We keep losing orders from small sheet-metal shops that want their first fiber laser cutter. They run it themselves on two shifts and pay for every repair, so I want a plain CNC machine with an open flat table for 3000 x 1500 mm sheet, carrying up to 1,000 kg. One person with a crane or forklift should be able to load from the front or either long side and square the sheet up alone, at no more than 1 m height. I need 90 m/min and 1 g in both directions, and parts within ±0.1 mm over a metre. Scrap has to come out without anyone crawling underneath. Their own fitter must be able to change whatever wears, with hand tools.

Everything that sticks out in work has to fit a 6 x 4 m bay, and a 4 t forklift must be able to place it. Supply is 400 V three-phase, 32 A, 11 kW in all. Their extractors pull about 1,500 m³/h through a 200 mm hose. We buy the 1.5 kW laser source complete: 19-inch, 4 U, 620 deep, water-cooled. Its fibre doesn't unplug at the source, and the QBH connector on the other end is 32 mm across. Customers build the laser-safe room around it, so no cabin from us.

We'll make 200 a year, and each may cost us 35,000 euros with the source. We're a general machine builder: turning, grinding, welding, sheet work, paint, electrical assembly, and milling up to 2.5 m. Around us there are foundries, forges, extruders, gear cutters, plastics and rubber moulders, heat treaters and board assemblers. Use what pays.

## Design

## What the sheet and the speed ask for

A 3000 x 1500 steel sheet of 28 mm weighs 3 x 1.5 x 0.028 x 7850 = 989 kg, so that is the thickest load. It has to slide in from three sides below 1 m. The other hard case is 1 g with reversals all day, on a machine whose owner pays for worn parts.

## Move the head, leave the sheet

Moving the sheet would take 1000 x 9.81 = 9.8 kN at 1 g, and over 6 m of floor. A second, exchangeable table would also burst the bay and the cost. So the table stands still, a gantry runs along it, a carriage runs across the gantry and a short slide carries the head.

Rails at beam height would save the gantry its legs, but they would wall off both long sides. I put them low on the bed, under covers that end 850 above the floor. The sheet travels on balls at 880, and two hollow risers lift the beam's underside to 950. A 28 mm sheet on raised balls reaches 908 and passes under with 42 mm to spare.

## A straight bed without a long milling machine

The bed is 4.2 m long and our mill takes 2.5 m. Sending each bed out for milling would add transport and a long set-up 200 times a year. A cast bed would need the same milling and more mass.

I weld it from S235 hollow sections: top tubes 200 x 150 x 10 and six frames 790 apart, on twelve levelling feet. It stays as welded. Four steel pads, each 2 m long, are milled singly with seats and shoulders for rail and rack. On the levelled bed they are set to 0.03 mm on jack screws, grouted 3 mm thick and screwed down. This choice serves the cost aim most.

## Beam and guides

The beam is a three-cell 6063-T6 extrusion, 2276 long, milled only where rails, rack and risers sit. Its section is about 11,000 mm², so it weighs 2.28 x 0.011 x 2700 = 68 kg. The same section in steel would weigh 197 kg and raise the force for 1 g by 1.27 kN. With I of about 49 x 10⁶ mm⁴, a 65 kg carriage in mid-span bends it 638 x 2042³ / (48 x 69,000 x 49 x 10⁶) = 0.033 mm. At some 14 t a year the die pays.

Size 30 rails carry the gantry on four blocks 325 apart. With about 255 kg moving, weight gives 0.6 kN a block. Braking at 1 g, about 0.35 m above the rails, adds 2500 x 0.35 / 0.325 / 2 = 1.35 kN. Blocks of this size carry tens of kilonewtons.

## Racks, because long screws whirl

A ball screw with a 36 mm root and 3.5 m between bearings may turn, with the usual margin against whirling, at 15.1 x 10⁷ x 36 / 3500² = 444 rpm. Even with a 40 mm lead that is 18 m/min. Linear motors would do it, but not at this price.

Each rack drive is a bought 1.3 kW servo, a 5:1 planetary reducer and a helical pinion moving 200 mm a turn. At 2500 rpm that gives 100 m/min. Rated force is 8.3 x 5 x 0.95 / 0.0318 = 1.24 kN, peak 3.4 kN.

- Along the bed, two drives give 6.9 kN at peak. 1 g needs 3.7 kN, rotors included.
- Across, one drive gives 3.4 kN against 1.3 kN.
- The head slide has a 400 W servo on a screw of 10 mm lead: 1.27 x 0.9 x 2π / 0.01 = 718 N against 460 N. That lead runs back under weight, so this motor has a brake.

If the control fails at full speed, the gantry acts like 380 kg and brings ½ x 380 x 1.66² = 524 J. Two shock absorbers of 620 J each take it.

## Getting a tonne onto sharp slats

Sheet dragged over slat tips scratches and bends them. Fixed balls in front and along both sides help only at the edges. Four shafts therefore swing 28 more balls up between the slats, 10 mm above the tips. They stop 4° past centre, so the load holds them up without air. Lifting starts with the balls on a 51 mm arm: 2450 N x 0.051 = 125 N·m a shaft, plus friction, against 180 N·m from each rotary air actuator at 8 bar.

The 52 slats are plain toothed strips of 3 mm steel, which the owner can cut on the machine itself. The inner combs hold them 20 mm behind the outer ones, so each is sprung into a bow and cannot rock.

## Fume and scrap

Spread over the whole table, 1,500 m³/h is under 0.1 m/s. Four hoppers, each with its own damper into a straight 200 mm duct, leave one bay open under the head: 0.417 / (0.69 x 1.8) = 0.34 m/s. Each bay's fifteen 50 mm inlets match the duct's bore and look down, under a roof that sheds slag. Scrap falls into four wheeled trays, pulled out on the left by drawbars.

## Fibre, cables and covers

Since the fibre carries its connector, nothing but the right rear skirt is threaded onto it. That skirt's port is 110 x 44 and leaves 105 x 39 inside its grommet for the 32 mm connector. From there everything is laid into a lidded duct, opened chains and notches. Covers on gantry and head therefore come off without unplugging a cable. The head cover's roof and left side carry chain ends, which are unscrewed first.

Covers are 2 mm sheet, laser-cut, folded and powder-coated; louvred ones are punched. At 200 a year press tools would not pay. The rear cabinet separates electrics, gas with water, and air with oil. The stop button shuts off the laser at once, brakes the axes and takes their torque after 0.5 s.

## Building and repairing it

The order is bed, pads and rails, source and table, cabinet, skirts, then gantry, carriage and head. The saddles float on their blocks until the beam's dowels have set them apart, and only then are they screwed down. Slotted plates set each pinion's mesh, so a drive comes out as one unit. A central pump oils blocks, racks and ball nut.

## Check against the brief

- Cutting area: met, 3030 x 1650 between limit switches.
- 1,000 kg: met by calculation for the lifting torque, if the customer has air at 8 bar. At 6 bar an actuator gives 135 N·m, which may not cover the friction. The lifting balls take 1200 N each, so at least nine must bear; an uneven sheet is to be tested.
- 90 m/min and 1 g: met on drive figures, 100 m/min, but not without pause. Along the bed, with the carriage in the middle, the rated 2.47 kN allows 3.73 kN for about (2.47 / 3.73)² = 44 % of the time. With it at one side, the drive there moves 95 kg of gantry, 59 of carriage and 62 of rotor, which takes 2.12 kN, and its 1.24 kN allows that for (1.24 / 2.12)² = 34 %. Path accuracy at that pace is to be tested.
- ±0.1 mm over a metre: not shown, and to be tested once corrected. Reducer play of 3 arcmin and tooth play add up to about 0.07 mm, and there are no linear scales. Heat comes on top: the aluminium beam takes its steel rack along, so 5 K stretches it (22 - 12) x 10⁻⁶ x 1000 x 5 = 0.05 mm a metre more than a steel sheet. That makes 0.12 mm, so the control must correct for play and for the beam's temperature. This is the tightest target.
- Loading height: met, 880, but loading from the right is missed for thin sheet. With the gantry parked at the rear, a sheet from the right passes only 2 mm above the cable chain. Thin sheet catches on it: 395 mm beyond the side balls, 1 mm steel sags 1.5 x 7.7 x 10⁻⁵ x 395⁴ / 210,000 = 13 mm, and more as it tilts on them. The chain must run lower, by how much is to be worked out. Sag there, and one person squaring up a full load, are to be tested. Edge stops, to square a sheet against and to keep a tonne from rolling off the balls, must be added.
- Bay: met in work, 5.11 x 3.37 m with desk and drawbars. Pulling out a tray takes another 1.9 m on the left, beyond the 4 m, which the buyer has yet to be asked about.
- Forklift: missed in one piece, not shown in two loads. The machine weighs 3 to 3.3 t by estimate, but its middle lies 1.14 m from the forks' face. A truck rated 4 t at 0.5 m, with its axle some 0.5 m behind that face, lifts only 4 x 1.0 / 1.64 = 2.4 t there. In one piece it takes a larger truck or a crane, so we deliver it in two loads. Table, slats, trays and the gantry above them travel apart, by estimate 0.47 + 0.15 + 0.12 + 0.26 = 1.0 t, which leaves 3.3 - 1.0 = 2.3 t. The fibre comes out of every chain for that and is laid again on site, which lengthens setting up, and the truck's load chart must confirm the 2.4 t with forks 2.2 m long, which it takes to reach under both side tubes. The 0.1 t to spare is less than the estimates may err, so the bed must be weighed, and if it is too heavy the cabinet must travel apart too.
- Supply: met with a three-phase chiller of up to 2.5 kW, once the control has a power cap. Source 5 kW, three drives 4.5, head slide 0.4 and controls 0.24 make 10.1 kW; the busiest phase carries 26 A. The water chiller isn't included and must share the 11 kW. The 0.9 kW left won't run one for the source's 5 - 1.5 = 3.5 kW of heat, so the control must hold the three drives' mean power to 2.8 kW by pauses between moves, which may cost pace. That makes 5 + 2.8 + 0.4 + 0.24 + 2.5 = 10.9 kW, and the chiller's 4.5 A, at a power factor of 0.8, bring the busiest phase to 30.5 A. The momentary power stays free, since 1 g along the bed takes 3.7 kN x 1.5 m/s = 5.6 kW at full speed.
- Extractor hose: met, 200 mm spigot. Whether 0.34 m/s catches the fume is to be tested; if not, the bays must be smaller.
- Scrap: met, but the trays pass only 3 mm under the skirt's screw heads, so the floor must be flat.
- Repairs by hand tools: met for slats, drives, covers, chains and the bed's guide blocks. The 255 kg gantry has to be jacked up for the blocks, so each saddle has a tapped hole between its two. A fully threaded M10 x 90 screw from the machine's kit goes through it and bears on the steel pad beside the rail. With the carriage at the other side it lifts about (255 - 65) / 2 + 5 = 100 kg, or 1 kN. The saddle is unscrewed from its blocks and raised half a millimetre, while the other one stays screwed down. With covers, drive and both end stops off, the front block then slides out forward and the rear one backward, since neither can pass the screw. A grouted pad can't be reset without breaking it out, and a new fibre means opening every chain. How the other guide blocks, rails, racks, ball screw and source come out has yet to be worked out.
- Two shifts: life not shown. Guides, racks, reducers and chains need a life sum before release.
- 35,000 euros: not costed, which must be done before release. The unmilled bed, single table, bought drives and folded covers serve it.

The beam is open, so safety rests on the customer's room. A start or reset on the desk could fire the laser with someone beside it, so both sit in a box outside the room, with a second stop button, and the control takes a start from nowhere else. The box comes with the machine, with a switch for the room's door and 10 m of cable, which enters the cabinet by its own gland. The customer fits box and switch; without them the machine can't be reset. The open door trips the stop circuit as the stop buttons do. The fibre lies at a 100 mm radius where it is still, which the source's maker must confirm.

Not yet in the model that follows:

- needed before release: lower chain, edge stops for the sheet, temperature sensor on the beam

design.py (build123d, millimetres) builds the pieces and their assembly, and ends with product, the parts list, where each made piece names the folder of its shop programs. Its other words: bodies: what moves as one, the first standing still; joins: how the copies of a body hold; joints: a tree, each at 0 in the pose drawn; stops: copies that meet at the end of a range; couples: gears, screws, belts and cables; cables: drawn only; order: each copy with the way it comes from, and how far; show: about six seconds of the product at work; slings: cloth or cord fast to two bodies; carries: the load of its use; yearly: how many are made in a year; spec: the ratings, loads, sizes and flows of such a product; drives: what moves each axis; tools: tool points with their payload. Part 1 of 7:

FILE: design.py
"""Open-table fiber laser cutter for sheet of 3000 x 1500: bed, gantry (Y), carriage (X), head slide (Z) and focus."""

import math
from functools import cache

from build123d import *


# Covers are dimensioned from the middle of the front face at the floor; pieces of the carriage take x from the nozzle.
T, STRAP_T = 2, 3  # sheet of covers and of brackets
LONG_R = 4  # inside radius of the longest bends
SEAM = 0.5  # half the gap between two panels
CLEAR = {3: 3.4, 4: 4.5, 5: 5.5, 6: 6.6, 8: 9, 10: 11}  # clearance holes
LOOSE = {5: 6.6, 6: 8, 8: 11, 10: 13}  # holes for screws into the weldment, which take up its scatter
CLINCH_HOLE, CLINCH_D, CLINCH_H, CLINCH_SHANK = {4: 5.4, 5: 6.4}, {4: 7.9, 5: 8.7}, 2, 1.4  # self-clinching nuts
SINK = {4: (8, 4.5), 5: (10, 5.5), 6: (11, 6.5), 8: (15, 9), 10: (18, 11)}  # counterbores: diameter, depth

Y_RANGE = (-50, 3050)
X_RANGE = (-5, 1675)  # 1500 of cut, and the run to the home position beside the sheet
Z_RANGE = (-18, 96)
FOCUS_RANGE = (-14, 10)
Y_OVERRUN, X_OVERRUN, Z_OVERRUN = 35, 15, 5  # from limit switch to stop, which leaves 3030 x 1650 x 104 between the switches

# Body
HALF, DECK, HEM = 1140, 850, 190  # half width, deck height, lower edge of the skirts
INNER = 900  # half width between the corner posts, and between the side tubes
POST_Y, CORNER_R = 240, 32
SILL = 738  # top of the side skirts
BAND_Z, BAND_Y, DECK_Y = 728, 108, 340
CHIN = ((17, 325), (0, 368))  # the bevel under the front panel
PLINTH_Y, PLINTH_TOP, TRIM_X, TRIM_TOP = 20, 400, 1126, 635
STRIPE = (550, 590)  # the recess that shows the trim
UPPER_KNEE, LOWER_KNEE, LOWER_TOE, CORNER_TOE = 311, 366, 112, 330
SKIRT_Y = (480, 1800, 3120, 4440)  # the seams of the skirts
SKIRT_L = SKIRT_Y[1] - SKIRT_Y[0]
SKIRT_MID = [y + SKIRT_L / 2 for y in SKIRT_Y[:-1]]
SKIRT_HOLES, HEM_HOLES = (-600, 0, 600), (-500, 500)
SKIRT_LOUVRE = (220, 24, 8)
SKIRT_LOUVRES = [(y, 330 + 40 * k) for y in (3705, 4105) for k in range(5)]
CABINET_Y, CABINET_Z, CABINET_LIP = (4440, 4760), (200, DECK), 25
LENGTH = 4920

# Bed, all of it behind the covers
TUBE_X, TUBE_Y = 1000, (230, 4430)
TUBE_MID, TUBE_L = sum(TUBE_Y) / 2, TUBE_Y[1] - TUBE_Y[0]
TOP_TUBE, BOTTOM_TUBE, POST_TUBE = (200, 150, 10), (200, 100, 8), (150, 150, 8)
UPPER_CROSS, LOWER_CROSS, SMALL_TUBE, DECK_TUBE = (100, 100, 8), (100, 60, 5), (40, 40, 5), (80, 40, 5)
BED_TOP, BED_BOTTOM = 720, HEM + T
TOP_Z, BOTTOM_Z = BED_TOP - TOP_TUBE[1] / 2, BED_BOTTOM + BOTTOM_TUBE[1] / 2
POST_Z = (BED_BOTTOM + BOTTOM_TUBE[1], BED_TOP - TOP_TUBE[1])
CROSS_TOP, LOWER_TOP = TOP_Z + UPPER_CROSS[1] / 2, BOTTOM_Z + LOWER_CROSS[1] / 2
BAY = 790
FRAMES = [320 + BAY * k for k in range(6)]
BAYS = [y + BAY / 2 for y in FRAMES[:4]]
BOSS_D, BOSS_H, BOSS_CHAMFER, FOOT_D, FOOT_H, FOOT_M = 100, 90, 2, 130, 55, 24
VENT = 8
LUG = (22, 30, 136)
LUG_X, LUG_SCREW_Z = TUBE_X + TOP_TUBE[0] / 2 + LUG[0] / 2, 615
CORNER_LUGS = (395, 455)
LUGS = [*CORNER_LUGS, *(y + s for y in SKIRT_MID for s in SKIRT_HOLES)]
HEM_X, HEM_SCREW_X = 1060, 1072
HEM_SCREWS = [380, *(y + s for y in SKIRT_MID for s in HEM_HOLES)]
CAP_SCREWS = [(TUBE_X + x, 262) for x in (-50, 50)]
TAIL_SCREWS = [(x, z) for x in (-50, 50) for z in (BOTTOM_Z + 20, TOP_Z)]
BRACKET_X, BRACKET_T, FRONT_RAIL_L, DECK_TUBE_L = (-800, -300, 300, 800), 10, 2100, 1780
FRONT_RAIL_Y, FRONT_SCREWS, PLINTH_SCREW_Z = PLINTH_Y + T + SMALL_TUBE[0] / 2, (-750, -250, 250, 750), 380
PLINTH_END_X = (INNER + TRIM_X - T) / 2
BALL_Y, BALL_X, BALL_HOLES = 170, [340 * k for k in range(-2, 3)], (-28, 28)
SOURCE, SOURCE_AT = (440, 620, 177), (-560, 3875, LOWER_TOP + SMALL_TUBE[1])
SOURCE_FEET = [(x, y) for x in (-240, 240) for y in (-250, 250)]
FIBER_OUT_Z = 400

# Extraction: each bay's hopper opens into the duct through a damper of its own
DUCT_D, DUCT_WALL, INLET_D = 200, 3, 50
DUCT_Z, INLETS = TOP_Z - UPPER_CROSS[1] / 2 - DUCT_D / 2, [(y, angle) for y in (-120, -60, 0, 60, 120) for angle in (-34, 0, 34)]  # from below
HOPPER_T, HOPPER_Z, HOPPER_IN, HOPPER_FOOT = 3, (680, 640, 195), (200, 100), 45  # top, knee and mouth; how far ends and slopes come in
HOPPER_HALF, HOSE_HOLE, HOSE_Z = (BAY - UPPER_CROSS[0]) / 2, 22, 228
ROOF_HALF, ROOF_L = 110, 630
DAMPER_L, DAMPER_T, DAMPER_ARC, DAMPER_STROKE, DAMPER_SCREWS = 320, 4, 110, 50, (-60, 60)
CYLINDER, CYLINDER_BORE, CYLINDER_SCREWS, YOKE, YOKE_TOP = (48, 83), 32, ((-17, -17), (17, 17)), (24, 140, 8), 143
CYLINDER_Z, STIRRUP = DUCT_Z - DUCT_D / 2 - DAMPER_T - YOKE_TOP, (60, 350)

# Table
SLAT_TOP, SLAT_H, SLAT_T, SLAT_L, SLAT_PITCH, TOOTH_PITCH, TOOTH_H = 870, 85, 3, 1680, 60, 40, 28
TABLE_TUBE, TABLE_CROSS = (50, 150, 5), (40, 80, 5)
TABLE_X, TABLE_Y, TABLE_TOP = 867, (345, 4400), CROSS_TOP + TABLE_TUBE[1]
COMB_SLOTS, COMB_T, COMB_H, COMB_X, MODULES_OF_SLATS = 13, 6, 140, (-780, -260, 260, 780), 4
SLAT_BOW, SLAT_PLAY = 20, 0.6  # the inner combs' slots stand this far behind the outer ones', so that no slat rocks
SLAT_R = (COMB_X[3] ** 2 - COMB_X[2] ** 2) / 2 / SLAT_BOW
SLAT_CROWN = SLAT_BOW / 2 + COMB_X[2] ** 2 / 2 / SLAT_R
MODULE_L = COMB_SLOTS * SLAT_PITCH
TABLE_CROSSES = [TABLE_Y[0] + TABLE_CROSS[0] / 2 + MODULE_L * k for k in range(MODULES_OF_SLATS + 1)]
SLATS = [TABLE_CROSSES[0] + SLAT_PITCH * (k + 0.5) for k in range(MODULES_OF_SLATS * COMB_SLOTS)]
TABLE_BOLTS, SIDE_BALLS = (FRAMES[1], FRAMES[3]), (1240, 2000, 2760, 3480)
BALL_H = 30
BALL_TOP = DECK + BALL_H  # all ball supports carry the sheet at this height
SPACER_T = DECK - TABLE_TOP
REAR_DECK_Y, REAR_DECK_SCREWS = (3540, 4430), (3600, 3980, 4360)
FLAP, FLAP_X, FLAP_Z, FLAP_LAP = (740, 368), -465, TABLE_TOP + T, 10  # over the laser source
HINGE_X, HINGE_Y, HINGE_Z, HINGE_HOLES, HINGE_GAP = (-328, 328), 4040, FLAP_Z + 7, [(x, 19) for x in (-15, 15)], 7
HANDLE, HANDLE_Y = (120, 30, 10), 4375
HANDLE_ARM = Vector(HANDLE_Y - HINGE_Y, FLAP_Z + T + HANDLE[1] - HINGE_Z)
FLAP_OPEN = 180 - math.degrees(math.atan2(HANDLE_ARM.Y, HANDLE_ARM.X) + math.asin((FLAP_Z + HANDLE[2] / 2 - HINGE_Z) / HANDLE_ARM.length))  # the handle lies on the deck

# Loading aid: four shafts swing seven rows of balls up between the slats and past centre. For cutting, the balls hang in their shaft's shadow
LIFT_X, LIFT_Z, LIFT_D, LIFT_SWING, LIFT_BALL = {"Inner": 173, "Outer": 520}, CROSS_TOP + TABLE_CROSS[1] / 2, 40, 184, 22
LIFT_REACH, LIFT_STEM, LIFT_PIN = BALL_TOP - LIFT_Z, 16, 10
LIFT_ROWS = {kind: [TABLE_CROSSES[0] + SLAT_PITCH * (2 + 7 * k) + bow for k in range(7)] for kind, bow in (("Inner", 12), ("Outer", 5))}
LIFTS = [(kind, s, s * x) for kind, x in LIFT_X.items() for s in (1, -1)]
BEARING, BEARING_HOLES = (56, 24, 9), (-37, 37)  # boss, its length, and the flange
ACTUATOR, ACTUATOR_PITCH, ACTUATOR_PLATE, HUB, HUB_PIN = (180, 300, 100), 90, (8, 120), (60, 140), 60
ACTUATOR_FACE = 3578
ACTUATOR_Y = ACTUATOR_FACE + ACTUATOR[2] / 2

# Scrap trolleys
TRAY, TRAY_FLOOR, WHEEL_D, WHEEL_W, AXLE_D, AXLES = (1900, 540, 140), 44, 76, 25, 12, (200, 1700)
AXLE_HALF = TRAY[1] / 2 + WHEEL_W + 1.2  # leaves each wheel its end float
TROLLEYS = [(x, y - 10) for x, y in zip((-940, -1120, -1120, -1100), BAYS)]  # left ends, as they are parked
BAR_D, BAR_WALL, BAR_L, GRIP_L, BAR_PIN, EAR_T = 22, 2, 575, 250, (-24, 0, 115), 6
BAR_DROP = math.degrees(math.asin((BAR_PIN[2] - BAR_D / 2) / BAR_L))

# Profile rails: rail width, height, waist, hole pitch, screw, counterbore and its depth;
# block top, gap, width, length, steel length, hole pitch, thread and its depth. Sizes 30, 25 and 15
RAIL_30, BLOCK_30 = (28, 26, 20, 80, 8, 14, 12), (45, 6, 60, 98, 70, 40, 8, 10)
RAIL_25, BLOCK_25 = (23, 22, 16.6, 60, 6, 11, 9), (40, 5.5, 48, 84, 58, 35, 6, 8)
RAIL_15, BLOCK_15 = (15, 15, 11, 60, 4, 7.5, 5.3), (28, 4.3, 34, 61.4, 39.4, 26, 4, 5)
SHOULDER = 4

# Rack drives: module 2, helical, 200 mm a turn
MODULE, TEETH, TURN, RACK, RACK_PITCH, BACKLASH, RATIO = 2, 30, 200, 24, 125, 0.02, 5  # rack and pinion each give this much of the play
PINION_R = TURN / math.pi / 2
HELIX = math.acos(MODULE * TEETH / 2 / PINION_R)
FLANK = math.atan(math.tan(math.radians(20)) / math.cos(HELIX))
RACK_HOLE_X = -13  # from the pitch line
PLATE, SLOT_L, PLATE_SLOTS = (140, 180, 15), 15, [(x, y) for x in (-42, 42) for y in (-78, 78)]
PILOT, PILOT_PLAY, WINDOW_D, SHAFT_D, PINION_Z, KEY = 110, 0.04, 84, 32, -63, (10, 8, 20)
REDUCER_H, SERVO_FLANGE, SERVO_H = 110, 130, 153
SERVO_Z = PLATE[2] + REDUCER_H
HUB_SCREW = (15.5, -5, SERVO_Z - 18)
REDUCER_HOLES = [(x, y) for x in (-46, 46) for y in (-46, 46)]  # M8 on a circle of 130
SERVO_HOLES = [(x, y) for x in (-51.3, 51.3) for y in (-51.3, 51.3)]  # M8 on a circle of 145
SERVO_PLUGS = ((0, 95, SERVO_Z + 80), (18, 78, SERVO_Z + 135))  # power, encoder

# Y axis
RAIL_X, RAIL_MID, Y_RAIL_L, Y_RACK_L, Y_RACK_MID = 970, TUBE_MID, 3690, 3500, 2455
PAD, PAD_X, GROUT_T = (110, 2000, 17), 986, 3
PAD_TOP, RACK_X = BED_TOP + GROUT_T + PAD[2], 1032
PAD_RIB = (RAIL_X + RAIL_30[0] / 2 - PAD_X, RACK_X + MODULE - RACK - PAD_X)
PAD_Y, PAD_PITCH, PAD_SINK = [RAIL_MID + k * PAD[1] / 2 for k in (-1, 1)], 250, (20, 11)
PAD_JACKS = [(x, y) for x in (-44, 47) for y in (-900, -300, 300, 900)]
Y_DRIVE = (RACK_X + PINION_R, 915)
Y_BLOCKS = (695, 1020)
STOP_ANGLE, STOP_W, STOP_HOLES, Y_STOP_X, BUFFER_H = (150, 75, 15), 48, (55, 115), 960, 50
BUFFER_M, BUFFER_COLLAR, BUFFER_NUT = 33, 15, (41, 6)
Y_BUFFER, X_BUFFER = (110, 50), (85, 25)  # shock absorbers: body and stroke

# Limit switches, M12 x 1, each looking across the travel at what passes its nose
SWITCH_L, SWITCH_GAP, SWITCH_NUT, SWITCH_H, BRACKET_HOLES = 60, 2, (17, 4), 52, [(17, y) for y in (-13, 13)]
Y_SWITCH_X, X_SWITCH_Y, SWITCH_WAY_X = 1046, 727, 990  # faces of the brackets; from where the saddle's covers are cut back

# Gantry
SADDLE_X, SADDLE_Y, SADDLE_T = (INNER + 2 * T, HALF - T), (582, 1076), 20
SADDLE_Z = (PAD_TOP + BLOCK_30[0], PAD_TOP + BLOCK_30[0] + SADDLE_T)
RISER, RISER_WALL = (SADDLE_X[1] - SADDLE_X[0], 224), 14
RISER_AT = (sum(SADDLE_X) / 2, SADDLE_Y[0] + RISER[1] / 2)
RISER_BOLTS, RISER_DOWELS = [(x, y) for x in (-99, 99) for y in (-46, 46)], [(x, 0) for x in (-99, 99)]
DIAMOND_SHANK, DIAMOND_HEAD, DIAMOND_LAND, DIAMOND_WAIST, DIAMOND_L = 8.02, 7.96, 1.6, 5, 20  # the second pin of every dowelled joint
BEAM_Y, BEAM_Z, BEAM_STEP, BEAM_WALL, BEAM_LAND = (590, 774), (950, 1145), (692, 1100), 8, 16
TOP_RAIL_Y, FRONT_RAIL_Z, X_RAIL_L, X_RACK_L, X_RACK_Y, X_STOP_Y = 620, 1010, 1920, 1750, 682, 750
BEAM_RIB, BEAM_LEDGE, KEY_HOLE = (TOP_RAIL_Y + RAIL_25[0] / 2, X_RACK_Y + MODULE - RACK), FRONT_RAIL_Z - RAIL_25[0] / 2, (18, 110)
LEAD_HOLE = (1080, 975)  # where the X switches' leads leave the beam
BLOCK_KEY_HOLE = 14
END_Y, END_Z, COVER_FOOT = (525, 808), (960, 1222), SILL + 6  # too close to the skirt for a finger
BOX_Y, BOX_TOP = (809, 1122), 1160
BOX_STEPS = ((1046, 802), (1079, 852))
BOX_SCREWS, ARM_SCREWS, EDGE_Z = (845, 1030), (845, 945), sum(SADDLE_Z) / 2
WALL_SEAM, WALL_FOOT, WALL_SLOT, BOX_WALL_SCREWS = 840, PAD_TOP + RAIL_30[1] + 3, ((950, 830), (100, 28, 14)), (865, 1030)
LEDGE_X, LEDGE_SCREWS = 956, [(930, y) for y in (850, 1108)]
STRIP_Y, STRIP_FOOT, STRIP_HOLES = (BOX_Y[0] + BOX_STEPS[0][0]) / 2, SILL + 10, [(-16, y) for y in (-48, 48)]
VENT_PLATE, VENT_AT, VENT_HOLES = (240, 260), (972, 1002), [(y, z) for y in (-108, 108) for z in (-118, 118)]
SUPPORT_SEAM, SPARK_Z, SPARK_L = 1098, 858, 295
FACE_SCREWS = [(x, 872) for x in (-94, 94)]  # from the riser's middle: spark plate and covers
FACE_TOP, BACK_SCREWS = (0, 932), [(x, z) for x in (-94, 94) for z in (850, 920)]
WALL_SCREWS = ((-80, 863), (-80, 935), (84, 863))
SIDE_GUARD, SIDE_GUARD_AT, SIDE_GUARD_HOLES = (50, 28), (SADDLE_X[1] - 1, 1061), [(x, 0) for x in (-39, -19)]
TAIL_PLATE_SCREWS, TAPPED_T = (1010, 1080), 4  # sheet that is thick enough for M4 threads

# Bellows: a fold 28 deep opens to 48
FOLD, FRAME_W, FRAME_HOLE, Y_FOLDS, X_FOLDS = 28, 39, 33, 72, 42
Y_BELLOWS, Y_BELLOWS_FOOT, Y_BELLOWS_HOLES = (RISER[0] / 2 - 1, DECK), 743, [(x, DECK - FRAME_HOLE) for x in (-15, 15)]
X_BELLOWS, X_BELLOWS_FOOT, X_BELLOWS_Y = (135, 1210), 985, 670
X_BELLOWS_HOLES = [(y, X_BELLOWS[1] - FRAME_HOLE) for y in (-40, 40)]

# Carriage
HEAD_X, HEAD_Y, NOZZLE_Z = -835, 410, 881
COVER_HALF, CHEEK_T, CHEEK_SINK = 100, 5, 11.4
BASE_HALF = COVER_HALF - T - CHEEK_T
X_BLOCKS = (-48, 48)
BASE_BACK = BEAM_Y[0] - BLOCK_25[0]
BASE_FLOOR, BASE_LAND, BASE_Z, LAND_X = BASE_BACK - 20, BASE_BACK - 42, (965, 1403), (38, 59)
SHELF_Z, SHELF_Y = (BEAM_Z[1] + BLOCK_25[0], BEAM_Z[1] + BLOCK_25[0] + 25), 800
SHELF_SCREWS, SHELF_MID = (-76, -22, 22, 76), sum(SHELF_Z) / 2
SHELF_DOWELS = (-49, 49)
X_DRIVE_Y = X_RACK_Y + PINION_R
CHEEK_SCREWS = [*((BASE_BACK - 10, z) for z in (1060, 1260, 1380)), *((y, SHELF_MID) for y in (575, 700))]
STRIKER, STRIKER_SCREWS = (56, 50, 50), [(x, 13) for x in (-12, 12)]
REAR_GUARD_Z, REAR_GUARD_GAP, REAR_GUARD_SCREWS = BEAM_STEP[1] - 12, 5, (-35, 35)
STRIKER_AT = (COVER_HALF - T - STRIKER[0] / 2, 765)
COVER_Y, COVER_Z, HOOD_Y, HOOD_R = (295, 1087), (953, 1578), 455, 20
COVER_STEP, COVER_BEVEL, HOOD_WINDOW = (815, 1295), 37, (52, 1155)
HATCH, HATCH_AT, HATCH_LOUVRE = (185, 195), (700, 1350), (80, 14, 5)
HATCH_HOLES, HATCH_LOUVRES = [(y, z) for y in (-82, 82) for z in (-87, 87)], [28 * k - 70 for k in range(6)]
HOOD_SCREWS = [(HOOD_Y - 9, z) for z in (985, 1520)]
HOOD_RIM = 16
COVER_STUDS = ((580, 1290), (580, 1425), (790, 1245))
LID_SEAM, ROOF_LUG = 678, (20, 40)
ROOF_SCREW_X, LID_SCREWS, ROOF_SCREWS, BACK_SCREW_Z = COVER_HALF - T - ROOF_LUG[0] / 2, (505, 645), (710, 1010), 1330

# Z axis
Z_RAIL_X, Z_RAIL_L, Z_BLOCKS = 50, 400, (1015, 1230)
Z_RAIL_MID, SCREW_Y = BASE_Z[0] + Z_RAIL_L / 2, BASE_FLOOR - 25
Z_SHOULDER, SUPPORT_LEDGE, SUPPORT_HALF = 3, 2, 30  # the right rail and both screw supports are pushed against these
SLIDE_BACK = BASE_LAND - BLOCK_15[0]
SLIDE_FRONT, SLIDE_HALF, SLIDE_Z = SLIDE_BACK - 12, 70, (955, BASE_Z[1] - Z_RANGE[1])
THREAD_Z, NUT_Z, LEAD = (1110, 1326), 1180, 10
NUT_SEAT, MOTOR_SEAT = 28.03, 50.03  # for the nut's 28 g6 body and the servo's 50 h7 pilot
NUT_BLOCK_Z = (THREAD_Z[0] - Z_RANGE[0], NUT_Z)
NUT_HOLES = [(x, y) for x in (-13.4, 13.4) for y in (-13.4, 13.4)]  # M5 on a circle of 38
NUT_BLOCK_SCREWS = [(x, z) for x in (-23, 23) for z in (1139, 1159)]
SUPPORT_HOLES, FIXED_L, FIXED_ROWS, FLOATING_L, JOURNAL_L = (-23, 23), 25, (-6.5, 6.5), 20, 39  # BK12 and BF12 supports
MOTOR_Z, MOTOR_PLATE_SCREWS = BASE_Z[1] + 12, [(x, BASE_BACK - y) for x in (-48.5, 48.5) for y in (9, 28)]
Z_MOTOR_HOLES = [(x, y) for x in (-24.75, 24.75) for y in (-24.75, 24.75)]  # M5 on a circle of 70
COUPLING_Z, COUPLING_SCREWS = THREAD_Z[1] + JOURNAL_L + 1, [(10.5, -3, z) for z in (5, 28)]
HEAD_SCREWS, MAST_SCREWS = [(x, z) for x in (-50, 50) for z in (1055, 1115)], [(x, 1285) for x in (-20, 20)]
HEAD_DOWELS, MOTOR_DOWELS = [(x, 1085) for x in (-50, 50)], [(x, BASE_BACK - 10) for x in (-34, 34)]
Z_SWITCH_X, EAR_X, EAR_Z = 81, 90, (1240, 1264)  # the ear on the slide that its switches see
Z_SWITCHES = (EAR_Z[0] + Z_RANGE[0] + Z_OVERRUN, EAR_Z[1] + Z_RANGE[1] - Z_OVERRUN)
LENS_Z, HEAD_TOP, FIBER_Z = 1085, 1175, 1400
OPTICS = {"Upper window": (24.9, 1.5, 1240), "Collimator": (30, 8, 1215), "Lower window": (27.9, 4.1, 988)}  # diameter, thickness, height
HEAD_PORTS = ((-32, -45), (-32, 35), (32, 35), (32, -45))  # sensor, water in, water out, gas
FIBER_PORTS = ((26, 1300), (26, 1335))  # water in and out of the fibre's connector
Z_PLUGS = ((-14, 48, 65), (14, 48, 125))  # power with brake, encoder

# Cable chains: pitch, link height, links in the bend, and the end pieces with their holes
LINK, LINK_H, BEND, CHAIN_END, END_HOLE, END_HOLES = 70, 66, 7, 95, 50, (-22, 22)
CHAIN_SPAN = LINK / math.tan(math.pi / BEND / 2)
WIDE_CHAIN, NARROW_CHAIN = 110, 80
X_TRAY_Y, X_TRAY_TOP, X_TRAY_HALF = (890, 1078), 1270, 880
X_TRAY_SCREWS = [(x, y) for x in (-935, 935) for y in (910, 1065)]
X_CHAIN, X_LINKS = (-1102, 985, BOX_TOP + LINK_H / 2), (13, 1)  # where the bend starts; straight links before and after it
Y_CHAIN, Y_LINKS = (1207, 740, 845 - CHAIN_SPAN), (23, 1)
Z_CHAIN, Z_LINKS = (HEAD_X, HEAD_Y + CHAIN_SPAN, 1877), (3, 5)
Y_TRAY_FLOOR, Y_TRAY_W, Y_TRAY_TOP, Y_TRAY_Y = Y_CHAIN[2] - LINK_H / 2, 135, 575, (580, 2670, CABINET_Y[1])  # chain tray, then cable duct
Y_TRAY_SCREWS, Y_TRAY_SCREW_Z = [y + dy for y in SKIRT_MID for dy in (-450, -60, 450)], 465
DUCT_LID_Y, DUCT_LID_SCREWS, DUCT_LID_Z = 2480, (2720, 3380, 4040, 4700), Y_TRAY_TOP - 14
HOSE_PORT, HOSE_PORT_AT = (110, 44, 10), (4000, 512)  # lets the fibre's QBH connector through
DUCT_FLOOR = Y_TRAY_FLOOR - 20  # below the hose port
Y_FIXED, Y_MOVING = Y_CHAIN[1] + LINK * Y_LINKS[0] + END_HOLE, Y_CHAIN[1] + LINK * Y_LINKS[1] + END_HOLE
X_FIXED, X_MOVING = X_CHAIN[0] + LINK * X_LINKS[0] + END_HOLE, X_CHAIN[0] + LINK * X_LINKS[1] + END_HOLE
Z_FIXED, Z_MOVING = Z_CHAIN[2] - LINK * Z_LINKS[0] - END_HOLE, Z_CHAIN[2] - LINK * Z_LINKS[1] - END_HOLE
X_UPPER, Y_UPPER = X_CHAIN[2] + CHAIN_SPAN, Y_CHAIN[2] + CHAIN_SPAN
RISE_X, RISE_Y, DROP_Y = 1020, 1026, 1072  # where the cables climb through the drive boxes
# Cable notches, each open to an edge of its cover: the middle of the mouth, and width, depth and corner radius
SIDE_NOTCH, RISE_NOTCH, DROP_NOTCH = ((RISE_Y, SADDLE_Z[1] + 2), (94, 60, 6)), ((LEDGE_X + 4, RISE_Y), (110, 95, 12)), ((LEDGE_X + 4, DROP_Y), (50, 140, 12))
SADDLE_EARTH, SHELF_EARTH = (930, 900), (0, 580)
SADDLE_JACK = (947, 850)  # M10, for a screw from the kit that bears on the rail pad and lifts the saddle off its blocks
FIBER_BEND = 100  # where the fibre lies still; in the chains it has their 140 and more

# Central oiling: a distributor on each saddle, the shelf and the slide meters oil to every block, rack and the ball nut
DISTRIBUTOR, DISTRIBUTOR_HOLES, OIL_HOLE = (74, 16, 18), (-31, 31), 6.6
SADDLE_DISTRIBUTOR, SHELF_DISTRIBUTOR, SLIDE_DISTRIBUTOR = (925, 850), (0, 562), (0, 1230)
SADDLE_OIL = ((RAIL_X, 830), (RACK_X - 2, 815), (RAIL_X, Y_BLOCKS[1] + 42))  # front block, rack, rear block
SHELF_OIL = ((-83, TOP_RAIL_Y), (-50, 578), (0, 634), (50, 578), (83, TOP_RAIL_Y))  # top blocks outside, front blocks, and the rack in the middle
SLIDE_OIL = ((-Z_RAIL_X, Z_BLOCKS[0] - 26), (-Z_RAIL_X, Z_BLOCKS[1] - 26), (0, NUT_Z + 5), (Z_RAIL_X, Z_BLOCKS[1] - 26), (Z_RAIL_X, Z_BLOCKS[0] - 26))

# Console
ARM_TUBE, ARM_Y, ARM_Z, POST_X, SHELF_TOP = (50, 50, 4), 105, 315, 1360, 1025
COLLAR_TUBE, COLLAR_L, ELBOW, MITRE, NECK_T = (60, 60, 4), 80, 35, 22.5, 8
FLANGE, FLANGE_T, SEAT_T, ARM_HOLE, ARM_BOLTS = (110, 70, 17), 10, 12, 32, [(a, b) for a in (-38, 38) for b in (-18, 18)]  # at both ends of the post
ARM_X, STUB_X = TRIM_X - 2 * T, BRACKET_X[2] - BRACKET_T
YAW, TILT, SCREEN, SCREEN_AT = -28, 17, (305, 530, 42), (42, -22, 68)
PANE = (280, 488)
DESK, DESK_AT, NECK_W = (420, 230), (85, -60), 150
VESA = [(x, z) for x in (-50, 50) for z in (150, 250)]  # VESA 100, from the screen's lower edge
SCREEN_CONTROLS = {"Key switch": 255, "Emission lamp": 480}  # on its right side

# Cabinet: electrics on the right, gas and water in the middle, air and oil on the left
WALL_Y, PARTITION_X, RETURN_W = CABINET_Y[0] + T, 180, 45
PARTITION_HOLE, PARTITION_AT, DRAINS = 32, (4600, 645), [(x, 4560) for x in (-660, -90, 90)]
PANEL_Y, PANEL_X, PANEL_Z = CABINET_Y[0] + 24, (235, 935), (255, 795)
PANEL_MID = sum(PANEL_X) / 2
PANEL_SCREWS = [(PANEL_MID + x, z) for x in (-310, 0, 310) for z in (PANEL_Z[0] - 14, PANEL_Z[1] + 14)]
DOOR_W, DOOR_MID, MIDDLE_W, CABINET_MID = 928, 665, 400, sum(CABINET_Z) / 2
DOOR_H, DOOR_ROWS, DOOR_SIDE = CABINET_Z[1] - CABINET_Z[0] - 8, (CABINET_Z[0] + 14, CABINET_Z[1] - 14), DOOR_W / 2 - 10
DOOR_HOLES, MIDDLE_HOLES = (-400, 0, 400), (-150, 150)
DOOR_SCREWS = [*((x, z) for x in DOOR_HOLES for z in DOOR_ROWS), (-DOOR_SIDE, CABINET_MID), (DOOR_SIDE, CABINET_MID)]
GASKET_T, GASKET_GAP, GASKET_W = 3, 2, 16
DOOR_Y, EXIT_AT, FILTER = CABINET_Y[1] + GASKET_GAP, (-300, 730), (124, 10)
END_VENTS = [(4690, 536 + 16 * k) for k in range(10)]
DRIVES_AT, Z_DRIVE_AT, PC_AT = [(x, 525) for x in (560, 680, 800)], (895, 525), (365, 525)
DIN_AT, DIN_L, SUPPLY_AT, FILTER_AT, HEIGHT_AT = (495, 735), 500, (715, 325), (850, 735), (540, 325)
BOARD_AT, BOARD, BOARD_T, BOARD_HOLES = (345, 325), (200, 100), 1.6, [(x, y) for x in (-95, 95) for y in (-45, 45)]
BOARD_INPUTS, BOARD_OUTPUTS = [(22 * k - 77, -40) for k in range(8)], [(22 * k - 33, 40) for k in range(6)]  # switches; two valves, lubricator, brake, supply, brake signal
BOARD_HEADER = (-66, 36)
GAS_AT, FLOW_AT, OILER_AT, ISLAND_AT = (0, 700), [(x, 300) for x in (-130, 130)], (-700, 400), (-450, 620)
DUCTS_AT, WIRE_DUCT_L = [(PANEL_MID, z) for z in (405, 645)], 680
CABLE_HOLE, AIR_HOLE, WATER_HOLE, CONSOLE_HOLE, SIGNAL_HOLE = 50, (-870, 420), (0, 300), (865, 320), (TUBE_X, 778)
WALL_HOLES = (AIR_HOLE, WATER_HOLE, CONSOLE_HOLE, SIGNAL_HOLE)
PORT = (110, 50, 15)
PORT_Y, PORT_Z, FAN_AT, FAN_HOLES = 4690, Y_CHAIN[2], (4540, 330), [(y, z) for y in (-52.5, 52.5) for z in (-52.5, 52.5)]
SWITCH_AT, GLAND_AT, ROOM_GLAND_AT = (4560, 730), (4680, 280), (4630, 400)
SWITCH_SCREWS = (-22, 22)
UNIONS = [(x, 290) for x in (-150, -100)]  # water in and out for the source
BULKHEADS = [(50 * k - 50, 290) for k in range(5)]  # water in and out for the head; oxygen, nitrogen or cutting air, and air at 8 bar
EARTH_Z = 450


X, Y, Z = Vector(1, 0, 0), Vector(0, 1, 0), Vector(0, 0, 1)
CUT = Mode.SUBTRACT
SIDES = (1, -1)
UPRIGHT = (Align.CENTER, Align.CENTER, Align.MIN)


def across(axis):
    """The sketch plane square to an axis, and the way along it. Sketches read (y, z), (x, z) and (x, y)."""
    return (axis, axis.z_dir) if isinstance(axis, Plane) else {"X": (Plane.YZ, X), "Y": (Plane.XZ, Y), "Z": (Plane.XY, Z)}[axis]


def facing(point, way, x_dir=None):
    return Plane(point, z_dir=way, x_dir=x_dir).location


def bent_line(points, closed):
    """Lines and arcs through corners (a, b) or (a, b, radius)."""
    spots, runs = [Vector(*p[:2]) for p in points], []
    for k, (p, corner) in enumerate(zip(points, spots)):
        if len(p) == 2:
            runs.append([corner])
            continue
        back, ahead = (spots[k - 1] - corner).normalized(), (spots[(k + 1) % len(spots)] - corner).normalized()
        half = math.radians(back.get_angle(ahead)) / 2
        reach = p[2] / math.tan(half)
        runs.append([corner + back * reach, corner + (back + ahead).normalized() * (p[2] / math.sin(half) - p[2]), corner + ahead * reach])
    edges = []
    for run, following in zip(runs, runs[1:] + runs[:closed]):
        edges += [Edge.make_three_point_arc(*run)] if len(run) == 3 else []
        edges += [Edge.make_line(run[-1], following[0])] if (run[-1] - following[0]).length > 1e-6 else []
    return Wire(edges)


def oblong(a, b, width, height, radius=0):
    """The corners of a rectangle about (a, b)."""
    return [(a + i * width / 2, b + k * height / 2, radius)[:3 if radius else 2] for i, k in ((-1, -1), (1, -1), (1, 1), (-1, 1))]


def prism(axis, start, end, *outlines, mode=Mode.ADD):
    """Extrudes outlines (lists of corners, or faces) from start to end along an axis."""
    plane, way = across(axis)
    faces = [Face(bent_line(o, True)) if isinstance(o, list) else o for o in outlines]
    extrude([Pos(way * start) * plane.location * face for face in faces], amount=end - start, dir=way, mode=mode)


def block(xs, ys, zs, mode=Mode.ADD):
    """A box between three pairs of limits."""
    with Locations(tuple(sum(pair) / 2 for pair in (xs, ys, zs))):
        Box(*(abs(b - a) for a, b in (xs, ys, zs)), mode=mode)


def rounds(points, way, d, length, mode=Mode.ADD):
    """Cylinders that start at the points and run along way."""
    with Locations(*[Plane(p, z_dir=way).location for p in points]):
        Cylinder(d / 2, length, align=UPRIGHT, mode=mode)


def holes(points, way, d, depth=T):
    rounds(points, way, d, depth, CUT)


def sunk_holes(points, way, screw, depth):
    """Clearance holes with counterbores for socket screws."""
    holes(points, way, CLEAR[screw], depth)
    holes(points, way, *SINK[screw])


def lead_in(point, way, d, size=0.5):
    """The chamfer at the mouth of a bore."""
    with Locations(Plane(point, z_dir=way)):
        Cone(d / 2 + size, d / 2, size, align=UPRIGHT, mode=CUT)


def turned(*profile, mode=Mode.ADD):
    """Revolves corners (r, z) about z."""
    revolve(Plane.XZ * Face(bent_line(profile, True)), Axis.Z, mode=mode)


def folded(axis, start, end, *path, t=T, radius=None):
    """Sheet folded along path, which runs on the outside of its first bend; the inside radius is t unless given."""
    spots = [Vector(*p) for p in path]
    ways = [(b - a).normalized() for a, b in zip(spots, spots[1:])]
    turns = [math.copysign(1, a.cross(b).Z) for a, b in zip(ways, ways[1:])]
    normals = [Z.cross(way) * turns[0] for way in ways]
    shifts = [normals[0], *((a + b) / (1 + a.dot(b)) for a, b in zip(normals, normals[1:])), normals[-1]]
    faces = []
    for depth in (0, t):
        radii = [(), *(((radius or t) + (t - depth if turn == turns[0] else depth),) for turn in turns), ()]
        faces.append([(*tuple(p + shift * depth)[:2], *r) for p, shift, r in zip(spots, shifts, radii)])
    prism(axis, start, end, faces[0] + faces[1][::-1])


def tube(axis, start, end, size):
    """Rectangular hollow section (width, height, wall) about an axis."""
    width, height, wall = size
    prism(axis, start, end, Face(bent_line(oblong(0, 0, width, height, 2 * wall), True), [bent_line(oblong(0, 0, width - 2 * wall, height - 2 * wall, wall), True)]))


def louvres(places, size):
    """Punched louvres: each place has its z out of the sheet's inner face, and the hood opens toward its -y."""
    length, width, height = size

    def hood(top):
        base = [(-length / 2, -width / 2, top), (length / 2, -width / 2, top), (length / 2, width / 2, top), (-length / 2, width / 2, top)]
        ridge = [(-length / 2 + height, -width / 2, top + height), (length / 2 - height, -width / 2, top + height)]
        a, b, c, d, e, f = *base, *ridge
        return Solid(Shell([Face(Wire.make_polygon(side)) for side in ((a, d, c, b), (a, b, f, e), (b, c, f), (c, d, e, f), (d, a, e))]))

    add([place * hood(T) for place in places])
    add([place * Solid.make_box(length, width, T, Plane((-length / 2, -width / 2, 0))) for place in places])
    add([place * hood(0) for place in places], mode=CUT)


def mirrored(shape):
    with BuildPart() as left:
        mirror(shape, about=Plane.YZ)
    return left.part


def row(length, pitch, middle=0):
    """Evenly spaced places along a length."""
    count = int((length - 16) // pitch) + 1
    return [middle + pitch * (k - (count - 1) / 2) for k in range(count)]


def square(pitch, a=0, b=0):
    return [(a + i * pitch / 2, b + k * pitch / 2) for i in SIDES for k in SIDES]


Y_RAIL_HOLES, Y_RACK_HOLES = row(Y_RAIL_L, RAIL_30[3], RAIL_MID), row(Y_RACK_L, RACK_PITCH, Y_RACK_MID)
X_RAIL_HOLES, X_RACK_HOLES = row(X_RAIL_L, RAIL_25[3]), row(X_RACK_L, RACK_PITCH)
Z_RAIL_HOLES = row(Z_RAIL_L, RAIL_15[3], Z_RAIL_MID)
Y_BLOCK_HOLES = [p for y in Y_BLOCKS for p in square(BLOCK_30[5], RAIL_X, y)]
TOP_BLOCK_HOLES = [p for x in X_BLOCKS for p in square(BLOCK_25[5], x, TOP_RAIL_Y)]
FRONT_BLOCK_HOLES = [p for x in X_BLOCKS for p in square(BLOCK_25[5], x, FRONT_RAIL_Z)]
Z_BLOCK_HOLES = [p for s in SIDES for z in Z_BLOCKS for p in square(BLOCK_15[5], s * Z_RAIL_X, z)]
SUPPORT_Z = (THREAD_Z[0] - FLOATING_L / 2, THREAD_Z[1] + FIXED_L / 2)
SUPPORT_SCREWS = [(x, z) for x in SUPPORT_HOLES for z in (SUPPORT_Z[0], *(SUPPORT_Z[1] + dz for dz in FIXED_ROWS))]
# The stops' faces, each with the way to the moving side
Y_REACH, X_REACH = (BUFFER_COLLAR + stroke for _, stroke in (Y_BUFFER, X_BUFFER))
Y_STOPS = ((SADDLE_Y[0] - T + Y_RANGE[0] - Y_REACH, 1), (SADDLE_Y[1] + TAPPED_T + Y_RANGE[1] + Y_REACH, -1))
X_STOPS = ((HEAD_X - COVER_HALF + T + X_RANGE[0] - X_REACH, 1), (HEAD_X + COVER_HALF - T + X_RANGE[1] + X_REACH, -1))
# The switches stand where the steel of a Y block, or a striker, arrives one overrun before the buffer
Y_SWITCHES = [block_y - way * BLOCK_30[4] / 2 + end + way * Y_OVERRUN for block_y, end, way in zip(Y_BLOCKS, Y_RANGE, SIDES)]
X_SWITCHES = [x + way * (X_REACH + X_OVERRUN) for x, way in X_STOPS]  # beyond the pinion's reach, also with a buffer pushed home
PAD_SCREWS = [(sum(PAD_RIB) / 2, y) for y in row(PAD[1], PAD_PITCH)]
PAD_STOP_HOLES = [(Y_STOP_X - PAD_X, s * (Y_STOPS[0][0] - back - PAD_Y[0])) for s in SIDES for back in STOP_HOLES]


# ---------------------------------------------------------------- Welded bed
def make_top_tube():
    with BuildPart() as part:
        tube("Y", -TUBE_L / 2, TUBE_L / 2, TOP_TUBE)
        holes([(x - TUBE_X, s * (y - TUBE_MID), TOP_TUBE[1] / 2) for x, y in CAP_SCREWS for s in SIDES], -Z, 5, TOP_TUBE[2])
        holes([(Y_SWITCH_X + dx - TUBE_X, y + dy - TUBE_MID, TOP_TUBE[1] / 2) for y in (*Y_SWITCHES, 2 * TUBE_MID - Y_SWITCHES[0]) for dx, dy in BRACKET_HOLES], -Z, 5, TOP_TUBE[2])
        holes([(PAD_X + x - TUBE_X, middle + y - TUBE_MID, TOP_TUBE[1] / 2) for middle in PAD_Y for x, y in PAD_SCREWS], -Z, 10, TOP_TUBE[2])
    return part.part


def make_bottom_tube():
    with BuildPart() as part:
        tube("Y", -TUBE_L / 2, TUBE_L / 2, BOTTOM_TUBE)
        holes([(HEM_SCREW_X - TUBE_X, y, -BOTTOM_TUBE[1] / 2) for y in sorted({s * (y - TUBE_MID) for y in HEM_SCREWS for s in SIDES})], Z, 5, BOTTOM_TUBE[2])  # for either side
    return part.part


def make_post():
    with BuildPart() as part:
        tube("Z", 0, POST_Z[1] - POST_Z[0], POST_TUBE)
        holes([(0, -POST_TUBE[1] / 2, 60)], Y, VENT, POST_TUBE[2])
    return part.part


def make_upper_cross_tube():
    with BuildPart() as part:
        tube("X", -INNER, INNER, UPPER_CROSS)
        holes([(s * TABLE_X, 0, UPPER_CROSS[1] / 2) for s in SIDES], -Z, 8, UPPER_CROSS[2])  # table bolts
    return part.part


def make_lower_cross_tube():
    with BuildPart() as part:
        tube("X", -INNER, INNER, LOWER_CROSS)
        holes([(0, 0, -LOWER_CROSS[1] / 2)], Z, VENT, LOWER_CROSS[2])
    return part.part


def make_foot_boss():
    with BuildPart() as part:
        Cylinder(BOSS_D / 2, BOSS_H, align=UPRIGHT)
        chamfer(part.edges().filter_by(GeomType.CIRCLE), BOSS_CHAMFER)
        holes([(0, 0, 0)], Z, FOOT_M, BOSS_H)
    return part.part


def make_rail_pad():
    """Seats for rail and rack, with a land between them that both are pushed against. It is set true on its jack screws, grouted and screwed down."""
    width, length, height = PAD
    with BuildPart() as part:
        Box(width, length, height, align=UPRIGHT)
        block(PAD_RIB, (-length / 2, length / 2), (height, height + SHOULDER))
        holes([(x, y, height) for x, y in (*((RAIL_X - PAD_X, y) for y in row(length, RAIL_30[3])), *PAD_JACKS)], -Z, 8, height)
        holes([(RACK_X + RACK_HOLE_X - PAD_X, y, height) for y in row(length, RACK_PITCH)], -Z, 6, height)
        holes([(x, y, height) for x, y in PAD_STOP_HOLES], -Z, 10, height)
        holes([(x, y, 0) for x, y in PAD_SCREWS], Z, LOOSE[10], height)
        holes([(x, y, height + SHOULDER) for x, y in PAD_SCREWS], -Z, *PAD_SINK)
    return part.part


def make_pad_grout():
    """Fills the gap between a levelled pad and its tube."""
    with BuildPart() as part:
        Box(*PAD[:2], GROUT_T, align=UPRIGHT)
        holes([(x, y, 0) for x, y in PAD_SCREWS], Z, LOOSE[10], GROUT_T)
        holes([(x, y, 0) for x, y in PAD_JACKS], Z, CLEAR[8], GROUT_T)
    return part.part


def make_skirt_lug():
    with BuildPart() as part:
        Box(*LUG, align=(Align.CENTER, Align.CENTER, Align.MAX))
        holes([(0, 0, 0)], -Z, 5, 14)
        holes([(LUG[0] / 2, 0, LUG_SCREW_Z - SILL + T)], -X, 5, LUG[0])
    return part.part


def make_tail_plate():
    """Closes both side tubes at the rear and carries the cabinet."""
    with BuildPart() as part:
        prism("Y", 0, CABINET_Y[0] - TUBE_Y[1], oblong(0, (BED_TOP + BED_BOTTOM) / 2, TOP_TUBE[0] - 6, BED_TOP - BED_BOTTOM - 6, 14))
        holes([(x, 0, z) for x, z in TAIL_SCREWS], Y, 10, CABINET_Y[0] - TUBE_Y[1])
        holes([(0, 0, EARTH_Z)], Y, 6, CABINET_Y[0] - TUBE_Y[1])
    return part.part


def make_front_bracket():
    front, back = FRONT_RAIL_Y + SMALL_TUBE[0] / 2, FRAMES[0] - UPPER_CROSS[0] / 2
    seat, step = DECK - 2 * T - DECK_TUBE[1], BALL_Y + DECK_TUBE[0] / 2
    with BuildPart() as part:
        prism("X", -BRACKET_T / 2, BRACKET_T / 2, [(front, LOWER_TOP - 55, 10), (back, LOWER_TOP - 55), (back, DECK - T - 3, 5), (step + 10, DECK - T - 3, 5), (step + 10, seat, 5), (front, seat, 10)])
        prism("X", -BRACKET_T, BRACKET_T, oblong((front + back) / 2, 570, 110, 340, 30), mode=CUT)
        prism("X", -BRACKET_T, BRACKET_T, oblong(ARM_Y, ARM_Z + 1, ARM_TUBE[0] + 2, ARM_TUBE[1] + 2, 6), mode=CUT)  # the console's stub lies in here
    return part.part


def make_front_rail():
    with BuildPart() as part:
        tube("X", -FRONT_RAIL_L / 2, FRONT_RAIL_L / 2, SMALL_TUBE)
        holes([(x, 0, SMALL_TUBE[1] / 2) for x in (*FRONT_SCREWS, -PLINTH_END_X, PLINTH_END_X)], -Z, 5, SMALL_TUBE[2])
    return part.part


def make_deck_tube():
    with BuildPart() as part:
        tube("X", -DECK_TUBE_L / 2, DECK_TUBE_L / 2, DECK_TUBE)
        holes([(x + dx, 0, DECK_TUBE[1] / 2) for x in BALL_X for dx in BALL_HOLES], -Z, 5, DECK_TUBE[2])
    return part.part


def make_source_bearer():
    with BuildPart() as part:
        tube("Y", -BAY / 2 - 30, BAY / 2 + 30, SMALL_TUBE)
        holes([(0, y, SMALL_TUBE[1] / 2) for _, y in SOURCE_FEET[:2]], -Z, 5, SMALL_TUBE[2])
    return part.part


def hopper_sheet(half_width, reach, mouth_half):
    """One wall of a hopper: a weld flange on y = 0, a slope that narrows toward the mouth, and a foot that lies close over the tray."""
    top, knee, mouth = HOPPER_Z
    slope = Vector(0, reach, mouth - knee)
    plane, short = Plane((0, 0, knee), x_dir=X, z_dir=X.cross(slope.normalized())), slope - slope.normalized() * 10
    folded("X", -half_width, half_width, (0, top), (0, knee), (short.Y, knee + short.Z), t=HOPPER_T)
    prism(plane, -10, 10, *[[(s * half_width, 3), (s * (half_width + 1), 3), (s * (half_width + 1), slope.length), (s * mouth_half, slope.length)] for s in SIDES], mode=CUT)
    folded("X", -mouth_half, mouth_half, (0, top), (0, knee), (reach, mouth), (reach - HOPPER_FOOT, mouth), t=HOPPER_T)


def on_slope(z):
    """The place on the outside of a hopper slope at a height; its z points into the hopper."""
    (_, knee, mouth), reach = HOPPER_Z, HOPPER_IN[1]
    return facing((0, reach * (knee - z) / (knee - mouth), z), Vector(0, knee - mouth, reach), X)


def make_hopper_slope():
    with BuildPart() as part:
        hopper_sheet(INNER - SEAM, HOPPER_IN[1], INNER - SEAM - HOPPER_IN[0])
        for z, d in ((DUCT_Z, DUCT_D + 10), (HOSE_Z, HOSE_HOLE)):
            holes([on_slope(z).position], Plane(on_slope(z)).z_dir, d, HOPPER_T)
    return part.part


def make_hopper_end():
    """Butts between the two slopes, and is seam-welded to both; its long foot covers the end of the tray."""
    half, mouth_half, mouth = HOPPER_HALF - HOPPER_T - 0.7, HOPPER_HALF - HOPPER_IN[1], HOPPER_Z[2]  # the slope's bend takes the 0.7
    with BuildPart() as part:
        hopper_sheet(half, HOPPER_IN[0], mouth_half - HOPPER_T - 0.2)
        block((-mouth_half - HOPPER_FOOT, mouth_half + HOPPER_FOOT), (HOPPER_T, HOPPER_IN[0] - 20), (mouth - HOPPER_T, mouth))
    return part.part


def make_fume_duct():
    """Runs under the cross tubes and ends as the 200 exhaust spigot, from which it is rodded. Its inlets look down, and one bay's have the area of its bore."""
    length = LENGTH - FRAMES[0]
    with BuildPart() as part:
        rounds([(0, 0, 0)], Y, DUCT_D, length)
        holes([(0, 0, 0)], Y, DUCT_D - 2 * DUCT_WALL, length)
        for dy, angle in INLETS:
            holes([(0, y + dy - FRAMES[0], 0) for y in BAYS], (-Z).rotate(Axis.Y, angle), INLET_D, DUCT_D)
    return part.part


def make_duct_cap():
    with BuildPart() as part:
        rounds([(0, 0, 0)], -Y, DUCT_D - 2, DUCT_WALL)
    return part.part


def make_duct_roof():
    """Lies on the duct, and keeps beam and slag off it, its damper and the cylinder."""
    ridge = (DUCT_D / 2 + HOPPER_T) * math.sqrt(2)
    with BuildPart() as part:
        folded("Y", -ROOF_L / 2, ROOF_L / 2, (-ROOF_HALF, ridge - ROOF_HALF), (0, ridge), (ROOF_HALF, ridge - ROOF_HALF), t=HOPPER_T)
    return part.part


def make_damper():
    """A rolled shell that shuts a bay's inlets from below; the suction holds it on."""
    inside = DUCT_D / 2
    with BuildPart() as part:
        section = Plane.YZ * Face(bent_line(oblong(0, -inside - DAMPER_T / 2, DAMPER_L, DAMPER_T), True))
        revolve(section.rotate(Axis.Y, -DAMPER_ARC / 2), Axis.Y, DAMPER_ARC)
        holes([(0, y, 0) for y in DAMPER_SCREWS], -Z, 5, inside + DAMPER_T)
    return part.part


def make_damper_bracket():
    """A stirrup that is welded under the duct and carries the damper's cylinder."""
    (width, length), floor = STIRRUP, CYLINDER_Z - STRAP_T
    with BuildPart() as part:
        folded("X", -width / 2, width / 2, (-length / 2, DUCT_Z - DUCT_D / 2 + 10), (-length / 2, floor), (length / 2, floor), (length / 2, DUCT_Z - DUCT_D / 2 + 10), t=STRAP_T)
        holes([(0, -length / 2, DUCT_Z)], Y, DUCT_D, length)
        holes([(x, y, floor) for x, y in CYLINDER_SCREWS], Z, CLEAR[6], STRAP_T)
        holes([(0, y, floor) for y in (0, *DAMPER_SCREWS)], Z, 14, STRAP_T)  # for the hose, and the driver's way to the damper
    return part.part

# ---------------------------------------------------------------- Table
def make_table_tube():
    with BuildPart() as part:
        tube("Y", *TABLE_Y, TABLE_TUBE)
        holes([(0, y, -TABLE_TUBE[1] / 2) for y in TABLE_BOLTS], Z, LOOSE[8], TABLE_TUBE[2])
        holes([(0, y, TABLE_TUBE[1] / 2) for y in TABLE_BOLTS], -Z, 20, TABLE_TUBE[2])  # the bolts go through here, and clamp the lower wall
        holes([(0, y, TABLE_TUBE[1] / 2) for y in (*REAR_DECK_SCREWS, *(y + dy for y in SIDE_BALLS for dy in BALL_HOLES))], -Z, 5, TABLE_TUBE[2])
    return part.part


def make_table_cross_tube():
    half = TABLE_X - TABLE_TUBE[0] / 2
    with BuildPart() as part:
        tube("X", -half, half, TABLE_CROSS)
        holes([(x, -TABLE_CROSS[0] / 2, 0) for *_, x in LIFTS], Y, LIFT_D + 4, TABLE_CROSS[0])
        holes([(x + dx, TABLE_CROSS[0] / 2, 0) for *_, x in LIFTS for dx in BEARING_HOLES], -Y, 8, TABLE_CROSS[2])
    return part.part


def make_comb():
    """Reaches from the middle of one cross tube to the next. The outer combs are turned end for end."""
    seat, end, foot = SLAT_TOP - SLAT_H - CROSS_TOP, MODULE_L / 2 - SEAM, (MODULE_L - TABLE_CROSS[0]) / 2
    with BuildPart() as part:
        side = [(foot, 0), (foot, TABLE_CROSS[1]), (end, TABLE_CROSS[1]), (end, COMB_H)]
        prism("X", -COMB_T / 2, COMB_T / 2, side + [(-y, z) for y, z in side[::-1]])
        half, mouth = (SLAT_T + SLAT_PLAY) / 2, SLAT_T / 2 + 2.5
        slot = [(half, seat), (half, COMB_H - 4), (mouth, COMB_H), (-mouth, COMB_H), (-half, COMB_H - 4), (-half, seat)]
        prism("X", -COMB_T, COMB_T, *[[(y + a, z) for a, z in slot] for y in row(MODULE_L, SLAT_PITCH, SLAT_BOW / 2)], mode=CUT)
    return part.part


def slat_outline():
    teeth = [(x + dx, SLAT_H - dz) for x in row(SLAT_L, TOOTH_PITCH) for dx, dz in ((-TOOTH_PITCH / 2, TOOTH_H), (-1, 0), (1, 0))]
    return [(-SLAT_L / 2, 0), *teeth, (SLAT_L / 2, SLAT_H - TOOTH_H), (SLAT_L / 2, 0)]


def make_slat():
    """A toothed strip, bowed as the combs hold it."""
    with BuildPart() as part:
        prism("Y", -2 * SLAT_BOW, 2 * SLAT_BOW, [(SLAT_R * math.sin(x / SLAT_R), z) for x, z in slat_outline()])
        rounds([(0, SLAT_CROWN - SLAT_R, -1)], Z, 2 * SLAT_R + SLAT_T, SLAT_H + 2, Mode.INTERSECT)
        holes([(0, SLAT_CROWN - SLAT_R, -1)], Z, 2 * SLAT_R - SLAT_T, SLAT_H + 2)
    return part.part


def ball_flange():
    return [(-48, 0, 7), (0, -26, 22), (48, 0, 7), (0, 26, 22)]


def make_ball_spacer():
    """Brings a side ball level with the others"""
    with BuildPart() as part:
        prism("Z", 0, SPACER_T, ball_flange())
        holes([(x, 0, 0) for x in BALL_HOLES], Z, CLEAR[5], SPACER_T)
    return part.part
